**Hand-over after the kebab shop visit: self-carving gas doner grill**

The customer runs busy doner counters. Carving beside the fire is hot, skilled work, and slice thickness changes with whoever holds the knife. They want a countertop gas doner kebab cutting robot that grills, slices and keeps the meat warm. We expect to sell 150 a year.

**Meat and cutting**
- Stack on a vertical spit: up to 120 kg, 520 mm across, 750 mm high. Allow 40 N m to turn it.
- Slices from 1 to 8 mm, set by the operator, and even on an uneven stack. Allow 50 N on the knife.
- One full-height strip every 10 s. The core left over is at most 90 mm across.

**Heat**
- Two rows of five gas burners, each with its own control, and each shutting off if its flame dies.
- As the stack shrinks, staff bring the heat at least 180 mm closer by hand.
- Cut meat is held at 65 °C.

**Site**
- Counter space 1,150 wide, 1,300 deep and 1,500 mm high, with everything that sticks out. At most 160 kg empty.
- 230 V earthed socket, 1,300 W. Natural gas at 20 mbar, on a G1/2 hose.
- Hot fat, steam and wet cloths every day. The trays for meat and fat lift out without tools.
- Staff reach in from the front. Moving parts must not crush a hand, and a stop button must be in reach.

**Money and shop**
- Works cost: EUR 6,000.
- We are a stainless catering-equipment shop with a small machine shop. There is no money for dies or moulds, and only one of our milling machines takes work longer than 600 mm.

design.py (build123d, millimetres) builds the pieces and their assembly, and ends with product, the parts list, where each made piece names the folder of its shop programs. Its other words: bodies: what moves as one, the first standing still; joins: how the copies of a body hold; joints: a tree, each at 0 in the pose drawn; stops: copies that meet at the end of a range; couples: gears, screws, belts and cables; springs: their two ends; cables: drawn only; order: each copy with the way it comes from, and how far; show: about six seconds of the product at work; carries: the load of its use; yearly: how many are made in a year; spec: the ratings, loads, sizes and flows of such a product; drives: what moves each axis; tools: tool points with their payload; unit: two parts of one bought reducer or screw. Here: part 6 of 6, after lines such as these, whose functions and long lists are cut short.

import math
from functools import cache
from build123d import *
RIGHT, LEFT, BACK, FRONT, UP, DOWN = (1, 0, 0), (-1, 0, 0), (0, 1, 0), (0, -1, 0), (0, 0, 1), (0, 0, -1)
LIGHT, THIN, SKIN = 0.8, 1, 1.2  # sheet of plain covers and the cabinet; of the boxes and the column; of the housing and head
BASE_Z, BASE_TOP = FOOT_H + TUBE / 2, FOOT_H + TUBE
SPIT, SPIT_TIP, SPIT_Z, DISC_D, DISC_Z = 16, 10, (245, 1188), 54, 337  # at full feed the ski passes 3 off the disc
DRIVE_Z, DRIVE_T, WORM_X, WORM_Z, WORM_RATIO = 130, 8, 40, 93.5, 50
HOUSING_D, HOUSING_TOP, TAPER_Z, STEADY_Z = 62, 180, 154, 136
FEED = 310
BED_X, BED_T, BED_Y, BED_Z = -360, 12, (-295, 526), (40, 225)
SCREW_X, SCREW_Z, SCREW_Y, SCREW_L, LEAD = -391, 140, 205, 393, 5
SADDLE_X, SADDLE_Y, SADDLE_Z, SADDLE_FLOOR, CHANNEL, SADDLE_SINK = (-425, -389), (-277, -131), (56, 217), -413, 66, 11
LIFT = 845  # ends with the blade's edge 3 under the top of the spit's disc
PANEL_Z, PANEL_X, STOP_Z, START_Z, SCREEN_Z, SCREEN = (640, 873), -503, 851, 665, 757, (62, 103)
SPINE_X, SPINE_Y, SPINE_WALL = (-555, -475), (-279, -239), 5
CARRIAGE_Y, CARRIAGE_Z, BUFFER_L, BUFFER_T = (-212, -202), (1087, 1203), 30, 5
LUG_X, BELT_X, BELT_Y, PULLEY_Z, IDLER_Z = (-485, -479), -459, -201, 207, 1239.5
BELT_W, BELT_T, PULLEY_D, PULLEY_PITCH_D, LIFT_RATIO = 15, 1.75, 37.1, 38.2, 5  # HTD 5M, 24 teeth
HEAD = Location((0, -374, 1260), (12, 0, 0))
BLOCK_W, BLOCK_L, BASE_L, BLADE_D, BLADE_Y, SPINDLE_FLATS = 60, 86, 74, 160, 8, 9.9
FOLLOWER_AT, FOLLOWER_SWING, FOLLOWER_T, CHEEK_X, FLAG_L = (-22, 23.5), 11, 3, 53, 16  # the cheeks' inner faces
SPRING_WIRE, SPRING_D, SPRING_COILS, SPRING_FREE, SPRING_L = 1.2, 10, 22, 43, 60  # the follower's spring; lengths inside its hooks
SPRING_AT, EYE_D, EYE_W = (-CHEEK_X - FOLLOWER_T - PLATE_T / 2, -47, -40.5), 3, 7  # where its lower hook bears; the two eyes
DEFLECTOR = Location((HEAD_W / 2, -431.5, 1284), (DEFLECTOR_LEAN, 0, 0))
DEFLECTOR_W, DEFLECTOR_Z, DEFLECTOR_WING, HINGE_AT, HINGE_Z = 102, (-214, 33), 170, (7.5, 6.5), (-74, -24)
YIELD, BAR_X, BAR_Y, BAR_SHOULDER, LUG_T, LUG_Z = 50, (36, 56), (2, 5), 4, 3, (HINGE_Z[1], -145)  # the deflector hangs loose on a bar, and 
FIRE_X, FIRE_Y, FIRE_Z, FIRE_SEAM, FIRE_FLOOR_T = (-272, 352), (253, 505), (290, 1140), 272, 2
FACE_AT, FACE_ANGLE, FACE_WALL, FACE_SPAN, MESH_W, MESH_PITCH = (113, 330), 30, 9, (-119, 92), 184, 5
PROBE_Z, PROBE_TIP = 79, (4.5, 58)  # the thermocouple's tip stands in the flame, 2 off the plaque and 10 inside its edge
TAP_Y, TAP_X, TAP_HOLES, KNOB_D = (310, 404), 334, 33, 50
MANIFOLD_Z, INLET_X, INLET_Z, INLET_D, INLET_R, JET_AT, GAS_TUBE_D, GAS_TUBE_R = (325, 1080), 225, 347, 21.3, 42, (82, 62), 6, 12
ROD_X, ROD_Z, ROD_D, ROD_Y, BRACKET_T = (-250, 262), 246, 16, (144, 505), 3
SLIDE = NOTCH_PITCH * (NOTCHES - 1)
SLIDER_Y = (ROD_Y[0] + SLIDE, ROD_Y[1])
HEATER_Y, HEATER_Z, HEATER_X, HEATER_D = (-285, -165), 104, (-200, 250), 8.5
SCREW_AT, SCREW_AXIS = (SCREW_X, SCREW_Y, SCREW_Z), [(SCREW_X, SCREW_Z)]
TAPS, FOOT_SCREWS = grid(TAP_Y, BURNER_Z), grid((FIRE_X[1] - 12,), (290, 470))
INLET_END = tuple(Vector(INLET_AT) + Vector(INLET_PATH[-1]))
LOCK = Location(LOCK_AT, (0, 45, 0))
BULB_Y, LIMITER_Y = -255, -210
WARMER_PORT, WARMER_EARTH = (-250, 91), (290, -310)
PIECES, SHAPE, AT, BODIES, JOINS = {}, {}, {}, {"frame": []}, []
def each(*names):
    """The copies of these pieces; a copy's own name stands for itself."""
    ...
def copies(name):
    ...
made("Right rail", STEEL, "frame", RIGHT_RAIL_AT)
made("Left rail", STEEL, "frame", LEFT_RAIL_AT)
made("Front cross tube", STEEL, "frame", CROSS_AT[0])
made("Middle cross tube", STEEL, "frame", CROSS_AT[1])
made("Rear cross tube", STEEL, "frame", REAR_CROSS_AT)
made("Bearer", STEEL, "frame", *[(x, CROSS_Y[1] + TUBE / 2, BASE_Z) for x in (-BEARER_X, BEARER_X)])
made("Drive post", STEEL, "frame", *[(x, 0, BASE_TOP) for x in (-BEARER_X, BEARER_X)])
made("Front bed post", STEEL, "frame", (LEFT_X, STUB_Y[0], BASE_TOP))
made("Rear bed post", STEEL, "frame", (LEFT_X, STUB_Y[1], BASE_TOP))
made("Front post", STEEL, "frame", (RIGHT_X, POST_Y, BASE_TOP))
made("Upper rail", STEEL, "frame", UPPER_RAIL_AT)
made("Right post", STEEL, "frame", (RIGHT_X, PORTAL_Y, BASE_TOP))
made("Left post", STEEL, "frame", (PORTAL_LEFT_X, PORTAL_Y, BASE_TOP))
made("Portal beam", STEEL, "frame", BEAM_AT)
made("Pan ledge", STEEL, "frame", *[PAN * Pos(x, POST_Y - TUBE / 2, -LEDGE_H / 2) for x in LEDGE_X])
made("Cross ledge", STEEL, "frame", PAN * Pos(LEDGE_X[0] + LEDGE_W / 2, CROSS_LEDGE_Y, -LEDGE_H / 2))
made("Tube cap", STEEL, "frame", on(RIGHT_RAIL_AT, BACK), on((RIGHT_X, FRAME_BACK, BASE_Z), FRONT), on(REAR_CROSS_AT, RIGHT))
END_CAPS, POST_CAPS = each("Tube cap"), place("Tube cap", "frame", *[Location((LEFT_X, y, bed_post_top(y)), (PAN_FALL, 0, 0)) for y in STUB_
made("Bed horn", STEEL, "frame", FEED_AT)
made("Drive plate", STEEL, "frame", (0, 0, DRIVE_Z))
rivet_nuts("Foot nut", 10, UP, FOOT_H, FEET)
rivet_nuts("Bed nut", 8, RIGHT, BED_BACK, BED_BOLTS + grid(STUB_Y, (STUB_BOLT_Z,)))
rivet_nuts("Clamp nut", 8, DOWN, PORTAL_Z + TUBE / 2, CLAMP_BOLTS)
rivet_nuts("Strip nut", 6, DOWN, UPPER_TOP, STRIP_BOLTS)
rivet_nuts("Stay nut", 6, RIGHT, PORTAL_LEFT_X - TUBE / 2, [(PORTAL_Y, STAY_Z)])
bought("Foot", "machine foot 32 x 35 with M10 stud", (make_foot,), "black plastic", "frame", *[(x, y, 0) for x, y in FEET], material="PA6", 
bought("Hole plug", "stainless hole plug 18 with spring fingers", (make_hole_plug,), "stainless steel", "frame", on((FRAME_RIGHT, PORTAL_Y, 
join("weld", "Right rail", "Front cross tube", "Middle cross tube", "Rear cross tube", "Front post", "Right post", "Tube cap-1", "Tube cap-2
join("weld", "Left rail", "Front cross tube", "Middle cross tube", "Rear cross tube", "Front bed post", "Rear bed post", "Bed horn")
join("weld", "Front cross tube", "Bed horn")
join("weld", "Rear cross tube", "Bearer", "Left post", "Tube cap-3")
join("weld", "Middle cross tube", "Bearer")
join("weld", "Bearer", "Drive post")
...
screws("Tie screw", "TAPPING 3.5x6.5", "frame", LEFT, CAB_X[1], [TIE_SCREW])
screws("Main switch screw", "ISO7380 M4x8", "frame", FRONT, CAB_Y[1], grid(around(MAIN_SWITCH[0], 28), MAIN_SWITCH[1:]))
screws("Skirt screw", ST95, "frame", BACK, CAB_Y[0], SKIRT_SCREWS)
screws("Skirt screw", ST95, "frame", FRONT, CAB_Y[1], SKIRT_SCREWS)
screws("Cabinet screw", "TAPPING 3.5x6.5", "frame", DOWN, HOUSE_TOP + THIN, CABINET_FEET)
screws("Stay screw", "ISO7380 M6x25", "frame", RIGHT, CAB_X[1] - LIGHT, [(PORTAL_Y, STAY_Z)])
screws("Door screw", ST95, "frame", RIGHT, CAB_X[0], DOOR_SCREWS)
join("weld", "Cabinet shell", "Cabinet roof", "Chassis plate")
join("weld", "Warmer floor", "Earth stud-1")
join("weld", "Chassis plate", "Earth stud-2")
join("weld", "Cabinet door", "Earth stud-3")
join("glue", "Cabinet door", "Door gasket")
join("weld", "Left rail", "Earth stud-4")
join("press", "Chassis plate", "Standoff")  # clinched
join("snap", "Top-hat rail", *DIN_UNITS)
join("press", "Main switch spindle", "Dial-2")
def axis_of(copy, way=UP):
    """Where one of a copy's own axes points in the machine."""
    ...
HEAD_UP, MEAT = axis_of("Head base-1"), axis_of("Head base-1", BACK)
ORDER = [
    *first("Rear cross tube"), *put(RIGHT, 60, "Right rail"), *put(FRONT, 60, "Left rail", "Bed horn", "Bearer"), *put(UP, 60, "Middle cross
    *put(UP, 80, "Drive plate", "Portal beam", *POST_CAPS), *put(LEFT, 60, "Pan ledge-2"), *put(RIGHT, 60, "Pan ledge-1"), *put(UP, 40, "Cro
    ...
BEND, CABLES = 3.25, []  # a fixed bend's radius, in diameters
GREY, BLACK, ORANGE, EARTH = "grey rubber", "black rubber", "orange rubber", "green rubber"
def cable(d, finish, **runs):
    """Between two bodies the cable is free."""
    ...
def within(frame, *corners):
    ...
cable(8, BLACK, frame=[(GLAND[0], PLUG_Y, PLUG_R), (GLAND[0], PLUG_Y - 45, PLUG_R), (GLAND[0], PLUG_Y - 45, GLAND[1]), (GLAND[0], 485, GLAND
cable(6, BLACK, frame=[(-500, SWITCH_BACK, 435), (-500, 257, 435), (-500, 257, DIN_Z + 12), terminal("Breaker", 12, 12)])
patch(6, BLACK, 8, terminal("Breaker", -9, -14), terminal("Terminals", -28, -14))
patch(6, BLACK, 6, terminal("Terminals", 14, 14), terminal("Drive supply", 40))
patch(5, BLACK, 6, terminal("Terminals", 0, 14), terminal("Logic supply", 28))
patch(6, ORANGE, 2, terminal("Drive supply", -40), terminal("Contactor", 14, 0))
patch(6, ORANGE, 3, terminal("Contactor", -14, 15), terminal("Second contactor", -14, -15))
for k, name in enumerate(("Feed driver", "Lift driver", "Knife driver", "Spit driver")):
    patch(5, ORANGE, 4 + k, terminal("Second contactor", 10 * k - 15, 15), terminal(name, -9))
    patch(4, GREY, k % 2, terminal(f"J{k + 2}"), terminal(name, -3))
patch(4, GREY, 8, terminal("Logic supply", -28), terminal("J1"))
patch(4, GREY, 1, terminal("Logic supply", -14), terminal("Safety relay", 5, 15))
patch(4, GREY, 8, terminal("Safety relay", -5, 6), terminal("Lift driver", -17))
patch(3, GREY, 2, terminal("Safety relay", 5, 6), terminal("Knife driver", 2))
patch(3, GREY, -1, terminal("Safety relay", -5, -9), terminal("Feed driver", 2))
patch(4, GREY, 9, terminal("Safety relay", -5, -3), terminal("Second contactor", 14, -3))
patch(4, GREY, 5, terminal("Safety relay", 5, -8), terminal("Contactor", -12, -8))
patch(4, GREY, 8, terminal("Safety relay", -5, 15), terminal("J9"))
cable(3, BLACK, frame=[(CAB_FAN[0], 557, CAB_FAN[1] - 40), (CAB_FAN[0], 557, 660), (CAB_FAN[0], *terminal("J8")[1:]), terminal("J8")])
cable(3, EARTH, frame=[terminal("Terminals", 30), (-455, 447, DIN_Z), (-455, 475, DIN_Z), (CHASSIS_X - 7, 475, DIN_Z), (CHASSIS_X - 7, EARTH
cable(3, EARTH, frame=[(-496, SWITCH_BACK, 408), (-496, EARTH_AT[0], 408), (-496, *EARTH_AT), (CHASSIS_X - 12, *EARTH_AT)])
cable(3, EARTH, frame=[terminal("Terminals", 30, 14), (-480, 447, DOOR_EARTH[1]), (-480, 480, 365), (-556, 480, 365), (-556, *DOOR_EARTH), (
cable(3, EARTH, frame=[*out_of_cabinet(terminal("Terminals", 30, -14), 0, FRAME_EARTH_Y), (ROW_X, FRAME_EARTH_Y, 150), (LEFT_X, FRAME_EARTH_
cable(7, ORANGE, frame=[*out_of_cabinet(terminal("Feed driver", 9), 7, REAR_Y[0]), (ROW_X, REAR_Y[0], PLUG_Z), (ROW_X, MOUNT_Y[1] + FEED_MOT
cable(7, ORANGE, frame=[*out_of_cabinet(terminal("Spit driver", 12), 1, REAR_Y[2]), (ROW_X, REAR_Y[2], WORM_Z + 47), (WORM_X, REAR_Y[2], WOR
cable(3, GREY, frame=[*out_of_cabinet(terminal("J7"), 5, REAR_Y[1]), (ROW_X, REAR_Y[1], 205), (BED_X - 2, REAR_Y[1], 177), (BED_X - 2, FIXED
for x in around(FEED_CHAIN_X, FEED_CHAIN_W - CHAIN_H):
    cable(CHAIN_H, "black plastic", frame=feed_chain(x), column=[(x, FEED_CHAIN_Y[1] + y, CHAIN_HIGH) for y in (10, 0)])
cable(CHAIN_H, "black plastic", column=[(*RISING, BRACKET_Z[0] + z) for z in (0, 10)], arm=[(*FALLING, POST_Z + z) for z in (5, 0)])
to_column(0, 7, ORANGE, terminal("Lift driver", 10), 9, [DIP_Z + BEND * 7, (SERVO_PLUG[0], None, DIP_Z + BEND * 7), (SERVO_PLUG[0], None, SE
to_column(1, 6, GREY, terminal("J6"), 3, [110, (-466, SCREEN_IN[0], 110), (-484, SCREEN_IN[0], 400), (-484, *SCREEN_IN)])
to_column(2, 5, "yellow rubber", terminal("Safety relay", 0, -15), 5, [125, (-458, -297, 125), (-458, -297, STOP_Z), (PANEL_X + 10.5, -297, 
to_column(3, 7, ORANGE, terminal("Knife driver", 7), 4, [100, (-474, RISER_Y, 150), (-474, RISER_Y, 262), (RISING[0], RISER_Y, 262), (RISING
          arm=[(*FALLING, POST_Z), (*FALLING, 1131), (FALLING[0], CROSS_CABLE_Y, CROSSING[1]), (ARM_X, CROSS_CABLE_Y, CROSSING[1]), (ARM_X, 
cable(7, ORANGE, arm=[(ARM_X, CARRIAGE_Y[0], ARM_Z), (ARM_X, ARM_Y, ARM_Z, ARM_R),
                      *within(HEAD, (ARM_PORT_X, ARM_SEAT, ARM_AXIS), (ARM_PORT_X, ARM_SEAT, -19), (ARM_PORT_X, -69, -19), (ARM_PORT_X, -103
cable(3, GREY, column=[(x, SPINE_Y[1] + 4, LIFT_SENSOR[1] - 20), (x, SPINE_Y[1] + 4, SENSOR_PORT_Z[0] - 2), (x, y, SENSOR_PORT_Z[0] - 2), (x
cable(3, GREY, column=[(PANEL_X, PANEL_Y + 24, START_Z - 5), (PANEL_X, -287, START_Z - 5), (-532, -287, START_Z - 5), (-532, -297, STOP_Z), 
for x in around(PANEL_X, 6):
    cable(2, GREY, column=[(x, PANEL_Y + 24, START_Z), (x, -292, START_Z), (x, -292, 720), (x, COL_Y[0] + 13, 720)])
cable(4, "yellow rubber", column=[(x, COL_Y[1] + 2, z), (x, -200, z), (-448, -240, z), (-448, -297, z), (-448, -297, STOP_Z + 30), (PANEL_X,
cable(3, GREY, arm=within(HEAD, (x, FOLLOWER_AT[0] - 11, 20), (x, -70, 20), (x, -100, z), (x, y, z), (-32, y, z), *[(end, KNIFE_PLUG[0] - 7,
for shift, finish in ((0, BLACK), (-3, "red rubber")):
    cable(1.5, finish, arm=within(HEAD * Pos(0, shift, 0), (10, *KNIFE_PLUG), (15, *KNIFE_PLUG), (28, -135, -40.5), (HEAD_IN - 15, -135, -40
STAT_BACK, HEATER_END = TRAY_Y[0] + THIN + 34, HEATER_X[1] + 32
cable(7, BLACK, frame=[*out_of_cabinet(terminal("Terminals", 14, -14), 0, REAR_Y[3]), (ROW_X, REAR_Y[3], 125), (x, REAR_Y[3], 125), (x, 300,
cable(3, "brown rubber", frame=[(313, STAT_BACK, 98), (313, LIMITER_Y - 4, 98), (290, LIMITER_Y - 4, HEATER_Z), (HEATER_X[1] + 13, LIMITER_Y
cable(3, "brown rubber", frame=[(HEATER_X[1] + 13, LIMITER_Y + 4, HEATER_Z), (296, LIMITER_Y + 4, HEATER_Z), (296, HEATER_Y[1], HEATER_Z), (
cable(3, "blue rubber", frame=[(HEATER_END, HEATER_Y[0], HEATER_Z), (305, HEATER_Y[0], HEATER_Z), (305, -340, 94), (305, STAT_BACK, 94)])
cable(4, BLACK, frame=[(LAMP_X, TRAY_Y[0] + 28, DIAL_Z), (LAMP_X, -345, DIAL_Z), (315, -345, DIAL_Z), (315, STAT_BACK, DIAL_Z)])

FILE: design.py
cable(3, EARTH, frame=[(326, STAT_BACK, BASE_TOP + 8), (326, WARMER_EARTH[1], BASE_TOP + 8), (WARMER_EARTH[0] + 2, WARMER_EARTH[1], BASE_TOP + 8)])
cable(1.5, "copper", frame=[(HEATER_X[1] + 10, BULB_Y, HEATER_Z), (322, BULB_Y, HEATER_Z), (322, -340, 99), (322, STAT_BACK, 99)])  # no lead, but the thermostat's capillary

# Thermocouple leads
for at, (y, z) in zip(BURNERS, TAPS):
    level, across = z + PROBE_Z, y == TAP_Y[1]
    start, turn = within(at, (0, FACE_WALL + THIN + 14, PROBE_Z), (0, 130 if across else 62, PROBE_Z))
    cable(2, "copper", burners=[start, turn, *[(230, turn[1], level)] * across, (277, y, level), (277, y, z), (FIRE_X[1] - THIN - 55, y, z)])

if __name__ == "__main__":
    assembly = Compound(children=[
        *copies("Right rail"),  # Right rail
        *copies("Left rail"),  # Left rail
        *copies("Front cross tube"),  # Front cross tube
        *copies("Middle cross tube"),  # Middle cross tube
        *copies("Rear cross tube"),  # Rear cross tube
        *copies("Bearer"),  # Bearer
        *copies("Drive post"),  # Drive post
        *copies("Front bed post"),  # Front bed post
        *copies("Rear bed post"),  # Rear bed post
        *copies("Front post"),  # Front post
        *copies("Upper rail"),  # Upper rail
        *copies("Right post"),  # Right post
        *copies("Left post"),  # Left post
        *copies("Portal beam"),  # Portal beam
        *copies("Pan ledge"),  # Pan ledge
        *copies("Cross ledge"),  # Cross ledge
        *copies("Tube cap"),  # Tube cap
        *copies("Bed horn"),  # Bed horn

        *copies("Drive plate"),  # Drive plate
        *copies("Foot nut"),  # Foot nut
        *copies("Bed nut"),  # Bed nut
        *copies("Clamp nut"),  # Clamp nut
        *copies("Strip nut"),  # Strip nut
        *copies("Stay nut"),  # Stay nut
        *copies("Foot"),  # Foot
        *copies("Hole plug"),  # Hole plug
        *copies("Bearing housing"),  # Bearing housing
        *copies("Spit shaft"),  # Spit shaft
        *copies("Spit hub"),  # Spit hub
        *copies("Spit collar"),  # Spit collar
        *copies("Spit bar"),  # Spit bar
        *copies("Spit disc"),  # Spit disc
        *copies("Taper bearing outer ring"),  # Taper bearing outer ring
        *copies("Taper bearing inner ring"),  # Taper bearing inner ring
        *copies("Steady bearing outer ring"),  # Steady bearing outer ring
        *copies("Steady bearing inner ring"),  # Steady bearing inner ring
        *copies("Spit seal"),  # Spit seal
        *copies("Reducer case"),  # Reducer case
        *copies("Worm wheel"),  # Worm wheel
        *copies("Worm"),  # Worm
        *copies("Spit motor stator"),  # Spit motor stator
        *copies("Spit motor rotor"),  # Spit motor rotor
        *copies("Reducer key"),  # Reducer key
        *copies("Shaft washer"),  # Shaft washer
        *copies("Shaft screw"),  # Shaft screw
        *copies("Reducer screw"),  # Reducer screw
        *copies("Spit motor screw"),  # Spit motor screw
        *copies("Drive pin"),  # Drive pin
        *copies("Top clamp"),  # Top clamp
        *copies("Top arm"),  # Top arm
        *copies("Arm cap"),  # Arm cap
        *copies("Pin sleeve"),  # Pin sleeve
        *copies("Drop pin"),  # Drop pin
        *copies("Spit bush"),  # Spit bush
        *copies("Clamp washer"),  # Clamp washer
        *copies("Clamp bolt"),  # Clamp bolt
        *copies("Clamp screw"),  # Clamp screw
        *copies("Feed bed"),  # Feed bed
        *copies("Saddle"),  # Saddle
        *copies("Nut block"),  # Nut block
        *copies("Fixed support"),  # Fixed support
        *copies("Loose support"),  # Loose support
        *copies("Motor mount"),  # Motor mount
        *copies("Bearing cap"),  # Bearing cap
        *copies("Housing cover"),  # Housing cover
        *copies("Housing front"),  # Housing front
        *copies("Housing end"),  # Housing end
        *copies("Feed hatch"),  # Feed hatch
        *copies("Chain trough"),  # Chain trough
        *copies("Chain plate"),  # Chain plate
        *copies("Feed rail"),  # Feed rail
        *copies("Feed block"),  # Feed block
        *copies("Ball screw"),  # Ball screw
        *copies("Ball nut"),  # Ball nut
        *copies("Nut nipple"),  # Nut nipple
        *copies("Rail nipple"),  # Rail nipple
        *copies("Thrust bearing outer ring"),  # Thrust bearing outer ring
        *copies("Thrust bearing inner ring"),  # Thrust bearing inner ring
        *copies("Loose bearing outer ring"),  # Loose bearing outer ring
        *copies("Loose bearing inner ring"),  # Loose bearing inner ring
        *copies("Circlip"),  # Circlip
        *copies("Screw spacer"),  # Screw spacer
        *copies("Screw lock nut"),  # Screw lock nut
        *copies("Coupling"),  # Coupling
        *copies("Feed bumper"),  # Feed bumper
        *copies("Feed motor stator"),  # Feed motor stator
        *copies("Feed motor rotor"),  # Feed motor rotor
        *copies("Home switch"),  # Home switch
        *copies("Feed switch screw"),  # Feed switch screw
        *copies("Feed rail screw"),  # Feed rail screw
        *copies("Bed screw"),  # Bed screw
        *copies("Support screw"),  # Support screw
        *copies("Bearing cap screw"),  # Bearing cap screw
        *copies("Feed motor screw"),  # Feed motor screw
        *copies("Ball nut screw"),  # Ball nut screw
        *copies("Saddle screw"),  # Saddle screw
        *copies("Nut block screw"),  # Nut block screw
        *copies("Hatch stud"),  # Hatch stud
        *copies("Hatch washer"),  # Hatch washer
        *copies("Hatch nut"),  # Hatch nut
        *copies("Front port block"),  # Front port block
        *copies("Rear port block"),  # Rear port block
        *copies("Port block screw"),  # Port block screw
        *copies("Housing screw"),  # Housing screw
        *copies("Trough screw"),  # Trough screw
        *copies("Chain plate screw"),  # Chain plate screw
        *copies("Column sole"),  # Column sole
        *copies("Column crown"),  # Column crown
        *copies("Spine"),  # Spine
        *copies("Gearbox lug"),  # Gearbox lug
        *copies("Idler lug"),  # Idler lug
        *copies("Nip guard"),  # Nip guard
        *copies("Lift buffer"),  # Lift buffer
        *copies("Column front"),  # Column front
        *copies("Column back"),  # Column back
        *copies("Column cap"),  # Column cap
        *copies("Control panel"),  # Control panel
        *copies("Lift hood"),  # Lift hood
        *copies("Pillar floor"),  # Pillar floor
        *copies("Cable shoe"),  # Cable shoe
        *copies("Chain bracket"),  # Chain bracket
        *copies("Chain guide"),  # Chain guide
        *copies("Idler spacer"),  # Idler spacer
        *copies("Bearing spacer"),  # Bearing spacer
        *copies("Carriage"),  # Carriage
        *copies("Home dog"),  # Home dog
        *copies("Chain post"),  # Chain post
        *copies("Belt block"),  # Belt block
        *copies("Belt clamp"),  # Belt clamp
        *copies("Lift rail"),  # Lift rail
        *copies("Lift block"),  # Lift block
        *copies("Gearbox case"),  # Gearbox case
        *copies("Gearbox output"),  # Gearbox output
        *copies("Gearbox pinion"),  # Gearbox pinion
        *copies("Lift motor stator"),  # Lift motor stator
        *copies("Lift motor rotor"),  # Lift motor rotor
        *copies("Drive pulley"),  # Drive pulley
        *copies("Idler"),  # Idler
        *copies("Lift belt"),  # Lift belt
        *copies("Idler bearing outer ring"),  # Idler bearing outer ring
        *copies("Idler bearing inner ring"),  # Idler bearing inner ring
        *copies("Idler shim"),  # Idler shim
        *copies("Idler axle"),  # Idler axle
        *copies("Idler washer"),  # Idler washer
        *copies("Idler nut"),  # Idler nut
        *copies("Feed chain end"),  # Feed chain end
        *copies("Chain screw"),  # Chain screw
        *copies("Lift chain end"),  # Lift chain end
        *copies("Loop block"),  # Loop block
        *copies("Loop screw"),  # Loop screw
        *copies("Cable block"),  # Cable block
        *copies("Cable block screw"),  # Cable block screw
        *copies("Carriage block screw"),  # Carriage block screw
        *copies("Spine grommet"),  # Spine grommet
        *copies("Safety pad"),  # Safety pad
        *copies("Pad grommet"),  # Pad grommet
        *copies("Screen"),  # Screen
        *copies("Screen stud"),  # Screen stud
        *copies("Screen nut"),  # Screen nut
        *copies("Stop body"),  # Stop body
        *copies("Stop head"),  # Stop head
        *copies("Stop nut"),  # Stop nut
        *copies("Start button"),  # Start button
        *copies("Start nut"),  # Start nut
        *copies("Sole bolt"),  # Sole bolt
        *copies("Sole dowel"),  # Sole dowel
        *copies("Lift rail screw"),  # Lift rail screw
        *copies("Lift switch screw"),  # Lift switch screw
        *copies("Gearbox screw"),  # Gearbox screw
        *copies("Lift motor screw"),  # Lift motor screw
        *copies("Pulley set screw"),  # Pulley set screw
        *copies("Carriage screw"),  # Carriage screw
        *copies("Belt clamp screw"),  # Belt clamp screw
        *copies("Dog screw"),  # Dog screw
        *copies("Post screw"),  # Post screw
        *copies("Pillar screw"),  # Pillar screw
        *copies("Column screw"),  # Column screw
        *copies("Hood foot screw"),  # Hood foot screw
        *copies("Lift hood screw"),  # Lift hood screw
        *copies("Pad screw"),  # Pad screw
        *copies("Cap screw"),  # Cap screw
        *copies("Panel screw"),  # Panel screw
        *copies("Knife arm"),  # Knife arm
        *copies("Arm flange"),  # Arm flange
        *copies("Head base"),  # Head base
        *copies("Chute"),  # Chute
        *copies("Spindle block"),  # Spindle block
        *copies("Guard plate"),  # Guard plate
        *copies("Guard band"),  # Guard band
        *copies("Guard face"),  # Guard face
        *copies("Guard lug"),  # Guard lug
        *copies("Head cover"),  # Head cover
        *copies("Head floor"),  # Head floor
        *copies("Head shield"),  # Head shield
        *copies("Head left side"),  # Head left side
        *copies("Head right side"),  # Head right side
        *copies("Spindle"),  # Spindle
        *copies("Bearing sleeve"),  # Bearing sleeve
        *copies("Race spacer"),  # Race spacer
        *copies("Follower shaft"),  # Follower shaft
        *copies("Follower"),  # Follower
        *copies("Shaft flag"),  # Shaft flag
        *copies("Spring eye"),  # Spring eye
        *copies("Follower spring"),  # Follower spring
        *copies("Deflector bar"),  # Deflector bar
        *copies("Deflector"),  # Deflector
        *copies("Deflector lug"),  # Deflector lug
        *copies("Knife motor stator"),  # Knife motor stator
        *copies("Knife motor rotor"),  # Knife motor rotor
        *copies("Knife hub"),  # Knife hub
        *copies("Spider"),  # Spider
        *copies("Knife bearing outer ring"),  # Knife bearing outer ring
        *copies("Knife bearing inner ring"),  # Knife bearing inner ring
        *copies("Preload ring"),  # Preload ring
        *copies("Knife seal"),  # Knife seal
        *copies("Blade"),  # Blade
        *copies("Blade screw"),  # Blade screw
        *copies("Guard screw"),  # Guard screw
        *copies("Angle sensor"),  # Angle sensor
        *copies("Sensor rotor"),  # Sensor rotor
        *copies("Follower bush"),  # Follower bush
        *copies("Follower washer"),  # Follower washer
        *copies("Head fan"),  # Head fan
        *copies("Hinge fixed leaf"),  # Hinge fixed leaf
        *copies("Hinge moving leaf"),  # Hinge moving leaf
        *copies("Arm socket"),  # Arm socket
        *copies("Arm plug"),  # Arm plug
        *copies("Arm grommet"),  # Arm grommet
        *copies("Arm bolt"),  # Arm bolt
        *copies("Block bolt"),  # Block bolt
        *copies("Floor bolt"),  # Floor bolt
        *copies("Knife motor screw"),  # Knife motor screw
        *copies("Guard plate screw"),  # Guard plate screw
        *copies("Sensor screw"),  # Sensor screw
        *copies("Flag screw"),  # Flag screw
        *copies("Head cover screw"),  # Head cover screw
        *copies("Head side screw"),  # Head side screw
        *copies("Head fan screw"),  # Head fan screw
        *copies("Head fan nut"),  # Head fan nut
        *copies("Shield screw"),  # Shield screw
        *copies("Right burner wall"),  # Right burner wall
        *copies("Left burner wall"),  # Left burner wall
        *copies("Centre strip"),  # Centre strip
        *copies("Tap panel"),  # Tap panel
        *copies("Burner side"),  # Burner side
        *copies("Burner back"),  # Burner back
        *copies("Burner roof"),  # Burner roof
        *copies("Burner floor"),  # Burner floor
        *copies("Lock plate"),  # Lock plate
        *copies("Screen hanger"),  # Screen hanger
        *copies("Screen foot"),  # Screen foot
        *copies("Screen clip"),  # Screen clip
        *copies("Handle plate"),  # Handle plate
        *copies("Manifold"),  # Manifold
        *copies("Manifold cap"),  # Manifold cap
        *copies("Inlet pipe"),  # Inlet pipe
        *copies("Pipe stay"),  # Pipe stay
        *copies("Tap bush"),  # Tap bush
        *copies("Short gas tube"),  # Short gas tube
        *copies("Long gas tube"),  # Long gas tube
        *copies("Mesh"),  # Mesh
        *copies("Burner"),  # Burner
        *copies("Jet"),  # Jet
        *copies("Thermocouple"),  # Thermocouple
        *copies("Tap body"),  # Tap body
        *copies("Tap plug"),  # Tap plug
        *copies("Gas knob"),  # Gas knob
        *copies("Union nut"),  # Union nut
        *copies("Tap seal"),  # Tap seal
        *copies("Inlet socket"),  # Inlet socket
        *copies("Handle"),  # Handle
        *copies("Burner screw"),  # Burner screw
        *copies("Flange screw"),  # Flange screw
        *copies("Tap screw"),  # Tap screw
        *copies("Handle screw"),  # Handle screw
        *copies("Roof screw"),  # Roof screw
        *copies("Back screw"),  # Back screw
        *copies("Foot screw"),  # Foot screw
        *copies("Clip screw"),  # Clip screw
        *copies("Notch strip"),  # Notch strip
        *copies("Rod carrier"),  # Rod carrier
        *copies("Left bracket"),  # Left bracket
        *copies("Right bracket"),  # Right bracket
        *copies("Carrier spacer"),  # Carrier spacer
        *copies("Slide rod"),  # Slide rod
        *copies("Slider"),  # Slider
        *copies("Ball bush"),  # Ball bush
        *copies("Lock body"),  # Lock body
        *copies("Lock pin"),  # Lock pin
        *copies("Lock nut"),  # Lock nut
        *copies("Slider screw"),  # Slider screw
        *copies("Pipe stay screw"),  # Pipe stay screw
        *copies("Bush set screw"),  # Bush set screw
        *copies("Strip screw"),  # Strip screw
        *copies("Carrier screw"),  # Carrier screw
        *copies("Rod screw"),  # Rod screw
        *copies("Drip pan"),  # Drip pan
        *copies("Pan back"),  # Pan back
        *copies("Pan collar"),  # Pan collar
        *copies("Tray"),  # Tray
        *copies("Warmer wall"),  # Warmer wall
        *copies("Warmer deck"),  # Warmer deck
        *copies("Warmer floor"),  # Warmer floor
        *copies("Tray end"),  # Tray end
        *copies("Tray insert"),  # Tray insert
        *copies("Heater bracket"),  # Heater bracket
        *copies("Heater rest"),  # Heater rest
        *copies("Heater"),  # Heater
        *copies("Heater nut"),  # Heater nut
        *copies("Thermostat"),  # Thermostat
        *copies("Thermostat spindle"),  # Thermostat spindle
        *copies("Bulb"),  # Bulb
        *copies("Bulb grommet"),  # Bulb grommet
        *copies("Dial"),  # Dial
        *copies("Dial cap"),  # Dial cap
        *copies("Limiter"),  # Limiter
        *copies("Lamp"),  # Lamp
        *copies("Lamp nut"),  # Lamp nut
        *copies("Gland"),  # Gland
        *copies("Gland nut"),  # Gland nut
        *copies("Thermostat screw"),  # Thermostat screw
        *copies("Limiter screw"),  # Limiter screw
        *copies("Warmer screw"),  # Warmer screw
        *copies("Deck screw"),  # Deck screw
        *copies("Hood screw"),  # Hood screw
        *copies("Cabinet shell"),  # Cabinet shell
        *copies("Cabinet roof"),  # Cabinet roof
        *copies("Cabinet floor"),  # Cabinet floor
        *copies("Cabinet door"),  # Cabinet door
        *copies("Chassis plate"),  # Chassis plate
        *copies("Cabinet spacer"),  # Cabinet spacer
        *copies("Controller board"),  # Controller board
        *copies("Drive supply"),  # Drive supply
        *copies("Logic supply"),  # Logic supply
        *copies("Feed driver"),  # Feed driver
        *copies("Lift driver"),  # Lift driver
        *copies("Knife driver"),  # Knife driver
        *copies("Spit driver"),  # Spit driver
        *copies("Top-hat rail"),  # Top-hat rail
        *copies("Breaker"),  # Breaker
        *copies("Contactor"),  # Contactor
        *copies("Second contactor"),  # Second contactor
        *copies("Safety relay"),  # Safety relay
        *copies("Terminals"),  # Terminals
        *copies("Cabinet fan"),  # Cabinet fan
        *copies("Inlet filter"),  # Inlet filter
        *copies("Fan filter"),  # Fan filter
        *copies("Door gasket"),  # Door gasket
        *copies("Tie saddle"),  # Tie saddle
        *copies("Main switch"),  # Main switch
        *copies("Main switch spindle"),  # Main switch spindle
        *copies("Standoff"),  # Standoff
        *copies("Port grommet"),  # Port grommet
        *copies("Mains plug"),  # Mains plug
        *copies("Earth stud"),  # Earth stud
        *copies("Earth nut"),  # Earth nut
        *copies("Board screw"),  # Board screw
        *copies("Module screw"),  # Module screw
        *copies("Top-hat screw"),  # Top-hat screw
        *copies("Cabinet fan screw"),  # Cabinet fan screw
        *copies("Cabinet fan nut"),  # Cabinet fan nut
        *copies("Filter screw"),  # Filter screw
        *copies("Tie screw"),  # Tie screw
        *copies("Main switch screw"),  # Main switch screw
        *copies("Skirt screw"),  # Skirt screw
        *copies("Cabinet screw"),  # Cabinet screw
        *copies("Stay screw"),  # Stay screw
        *copies("Door screw"),  # Door screw
    ])


def hinge(name, base, at, axis, **more):
    return {"name": name, "type": "hinge", "on": base, "moves": name, "at": list(at), "axis": list(axis), **more}


def slide(name, base, moves, at, axis, span, **more):
    return {"name": name, "type": "slide", "on": base, "moves": moves, "at": list(at), "axis": list(axis), "range": span, **more}


PULLEY_TURN = 360 / (math.pi * PULLEY_PITCH_D)  # degrees a millimetre
# Degrees C, estimated
HOT = {"Heater": 400, "Burner": 850, "Thermocouple": 600, "Right burner wall": 300, "Left burner wall": 300, "Burner roof": 180, "Burner side": 120, "Burner back": 120, "Burner floor": 100}
STRIP = [{"move": {"feed": 150, "knife": 1080, "follower": 6}, "seconds": 0.9}, {"move": {"lift": -840, "feed": 200, "knife": 4680}, "seconds": 2}, {"move": {"feed": 120, "knife": 5400, "follower": 0}, "seconds": 0.6},
         {"move": {"lift": 0, "spit": 60}, "seconds": 1.3}, {"move": {"feed": 150, "knife": 6480, "follower": 6}, "seconds": 0.5}, {"move": {"lift": -840, "feed": 200, "knife": 10080}, "seconds": 2},
         {"move": {"lift": 0, "feed": 0, "spit": 180, "follower": 0}, "seconds": 1.5}]

product = {
    "name": "Gas doner cutting robot, 5 + 5 burners",
    "yearly": 150,

    "pieces": PIECES,
    "bodies": BODIES,
    "joins": JOINS,
    "joints": [
        slide("feed", "frame", "column", (BED_X - 15, sum(SADDLE_Y) / 2, SCREW_Z), BACK, [0, FEED]),
        # With the lift fully down, the deflector stays above the tray's rim at any feed.
        slide("lift", "column", "arm", (sum(SPINE_X) / 2, SPINE_Y[1] + 15, sum(CARRIAGE_Z) / 2), UP, [-LIFT, 0]),
        hinge("knife", "arm", HEAD.position, MEAT),
        hinge("spit", "frame", (0, 0, TAPER_Z), UP),
        hinge("spit worm", "frame", SPIT_MOTOR_AT.position, BACK),
        hinge("feed screw", "frame", SCREW_AT, BACK),
        hinge("lift pulley", "column", GEARBOX_AT, RIGHT),
        hinge("lift pinion", "column", SERVO_AT.position, UP),
        hinge("idler", "column", (BELT_X, BELT_Y, IDLER_Z), RIGHT),
        hinge("follower", "arm", SENSOR_AT.position, LEFT, range=[0, FOLLOWER_SWING]),  # the meat swings it against its spring
        # The deflector is set open for meat over 300 across. Only its weight, 7 N, bears on what comes under it.
        hinge("deflector", "arm", (DEFLECTOR * Pos(*HINGE_AT, HINGE_Z[0])).position, axis_of("Deflector-1", DOWN), range=[0, 45], holds_by=["Hinge moving leaf-1", "Hinge fixed leaf-1"]),
        slide("deflector rise", "deflector", "deflector rise", (DEFLECTOR * Pos(sum(BAR_X) / 2, sum(BAR_Y) / 2, LUG_Z[0])).position, axis_of("Deflector-1"), [0, YIELD], holds_by="load"),
        slide("burner slide", "frame", "burners", (ROD_X[1], SLIDER_Y[0], ROD_Z), FRONT, [0, SLIDE], after={"lock": 6}, holds_by=["Lock pin-1", "Notch strip-1"]),
        slide("lock", "burners", "lock", LOCK.position, axis_of("Lock pin-1"), [0, 6], holds_by=["Lock pin-1", "Lock body-1"]),  # the plunger's own spring keeps it in
        slide("stop button", "column", "stop button", on_panel(STOP_Z).position, BACK, [0, 4], holds_by=["Stop head-1", "Stop body-1"]),
        hinge("dial", "frame", DIAL_AT.position, BACK, range=[0, 270], holds_by=["Thermostat spindle-1", "Thermostat-1"]),
        hinge("main switch", "frame", MAIN_AT.position, FRONT, range=[0, 90], holds_by=["Main switch spindle-1", "Main switch-1"]),
        *[hinge(f"tap {k}", "burners", at.position, RIGHT, range=[0, 210], holds_by=[f"Tap plug-{k}", f"Tap body-{k}"]) for k, at in enumerate(TAPS_AT, 1)]],
    "stops": [{"joint": "feed", "at": 0, "between": ["Ball nut-1", "Feed bumper-1"]}, {"joint": "feed", "at": FEED, "between": ["Ball nut-1", "Feed bumper-2"]},
              {"joint": "lift", "at": -LIFT, "between": ["Carriage-1", "Lift buffer-1"]}, {"joint": "lift", "at": 0, "between": ["Carriage-1", "Lift buffer-2"]},
              {"joint": "follower", "at": 0, "between": ["Follower-1", "Guard plate-1"]}, {"joint": "follower", "at": FOLLOWER_SWING, "between": ["Follower-1", "Head base-1"]},
              {"joint": "deflector rise", "at": 0, "between": ["Deflector lug-1", "Deflector bar-1"]}, {"joint": "deflector rise", "at": YIELD, "between": ["Deflector lug-2", "Deflector bar-1"]},
              {"joint": "burner slide", "at": 0, "between": ["Slider-2", "Right bracket-2"]}, {"joint": "burner slide", "at": SLIDE, "between": ["Slider-2", "Right bracket-1"]}],
    "couples": [{"follows": "spit worm", "drive": "spit", "ratio": WORM_RATIO, "between": ["Worm-1", "Worm wheel-1"], "unit": True},
                {"follows": "feed screw", "drive": "feed", "ratio": -360 / LEAD, "between": ["Ball screw-1", "Ball nut-1"], "unit": True},
                {"follows": "lift pulley", "drive": "lift", "ratio": -PULLEY_TURN, "between": ["Drive pulley-1", "Belt block-1"], "belt": "Lift belt-1"},
                {"follows": "idler", "drive": "lift pulley", "between": ["Idler-1", "Drive pulley-1"], "belt": "Lift belt-1"},
                {"follows": "lift pinion", "drive": "lift pulley", "ratio": LIFT_RATIO, "between": ["Gearbox pinion-1", "Gearbox output-1"], "unit": True}],
    "springs": [{"copy": "Follower spring-1", "from": ["arm", list((HEAD * Pos(SPRING_AT)).position)], "to": ["follower", list((HEAD * Pos(SPRING_AT) * Pos(0, 0, SPRING_L)).position)]}],
    "drives": [{"joint": "feed", "by": ["Feed motor stator-1", "Feed motor rotor-1"], "rated": 200, "peak": 300, "speed": 60},  # at the driver's 1.2 A; at 2 A the motor would stall at 510 N, under what arm and sole bear
               {"joint": "lift", "by": ["Lift motor stator-1", "Lift motor rotor-1"], "rated": 160, "peak": 480, "speed": 300, "brake": True},
               {"joint": "knife", "by": ["Knife motor stator-1", "Knife motor rotor-1"], "rated": 0.35, "peak": 0.8, "speed": 24000},
               {"joint": "spit", "by": ["Spit motor stator-1", "Spit motor rotor-1"], "rated": 40, "peak": 60, "speed": 30}],  # the driver's current is set to what the reducer bears
    "tools": [{"on": "Blade-1", "at": list((HEAD * Pos(0, BLADE_Y + 2, 0)).position), "payload_kg": 5}, {"on": "Spit disc-1", "at": [0, 0, DISC_Z], "payload_kg": 120}],
    "carries": [{"on": ["Spit disc-1"], "newtons": 1200}],
    "cables": CABLES,
    "order": ORDER,
    "show": STRIP,
    "spec": {"grams": 120000,
             "volts": 230, "watts": 1300, "mates": [["Inlet socket-1", "G1/2"]],
             "loads": [{"on": "Blade-1", "newtons": 50, "way": list(FRONT)}, {"joint": "spit", "newton_metres": 40}],
             "hot": {copy: degrees for name, degrees in HOT.items() for copy in each(name)},
             "flows": [{"of": "natural gas", "bar": 0.02, "in": list(Vector(INLET_END) + Vector(0, 3, 0)), "out": list(within(BURNERS[k - 1], (JET_AT[0] - 24, JET_AT[1], 0))[0]),
                        "open": {f"tap {k}": 90}, "shut": {f"tap {k}": 0}, "bore": 1.3} for k in (1, 6)]},
}
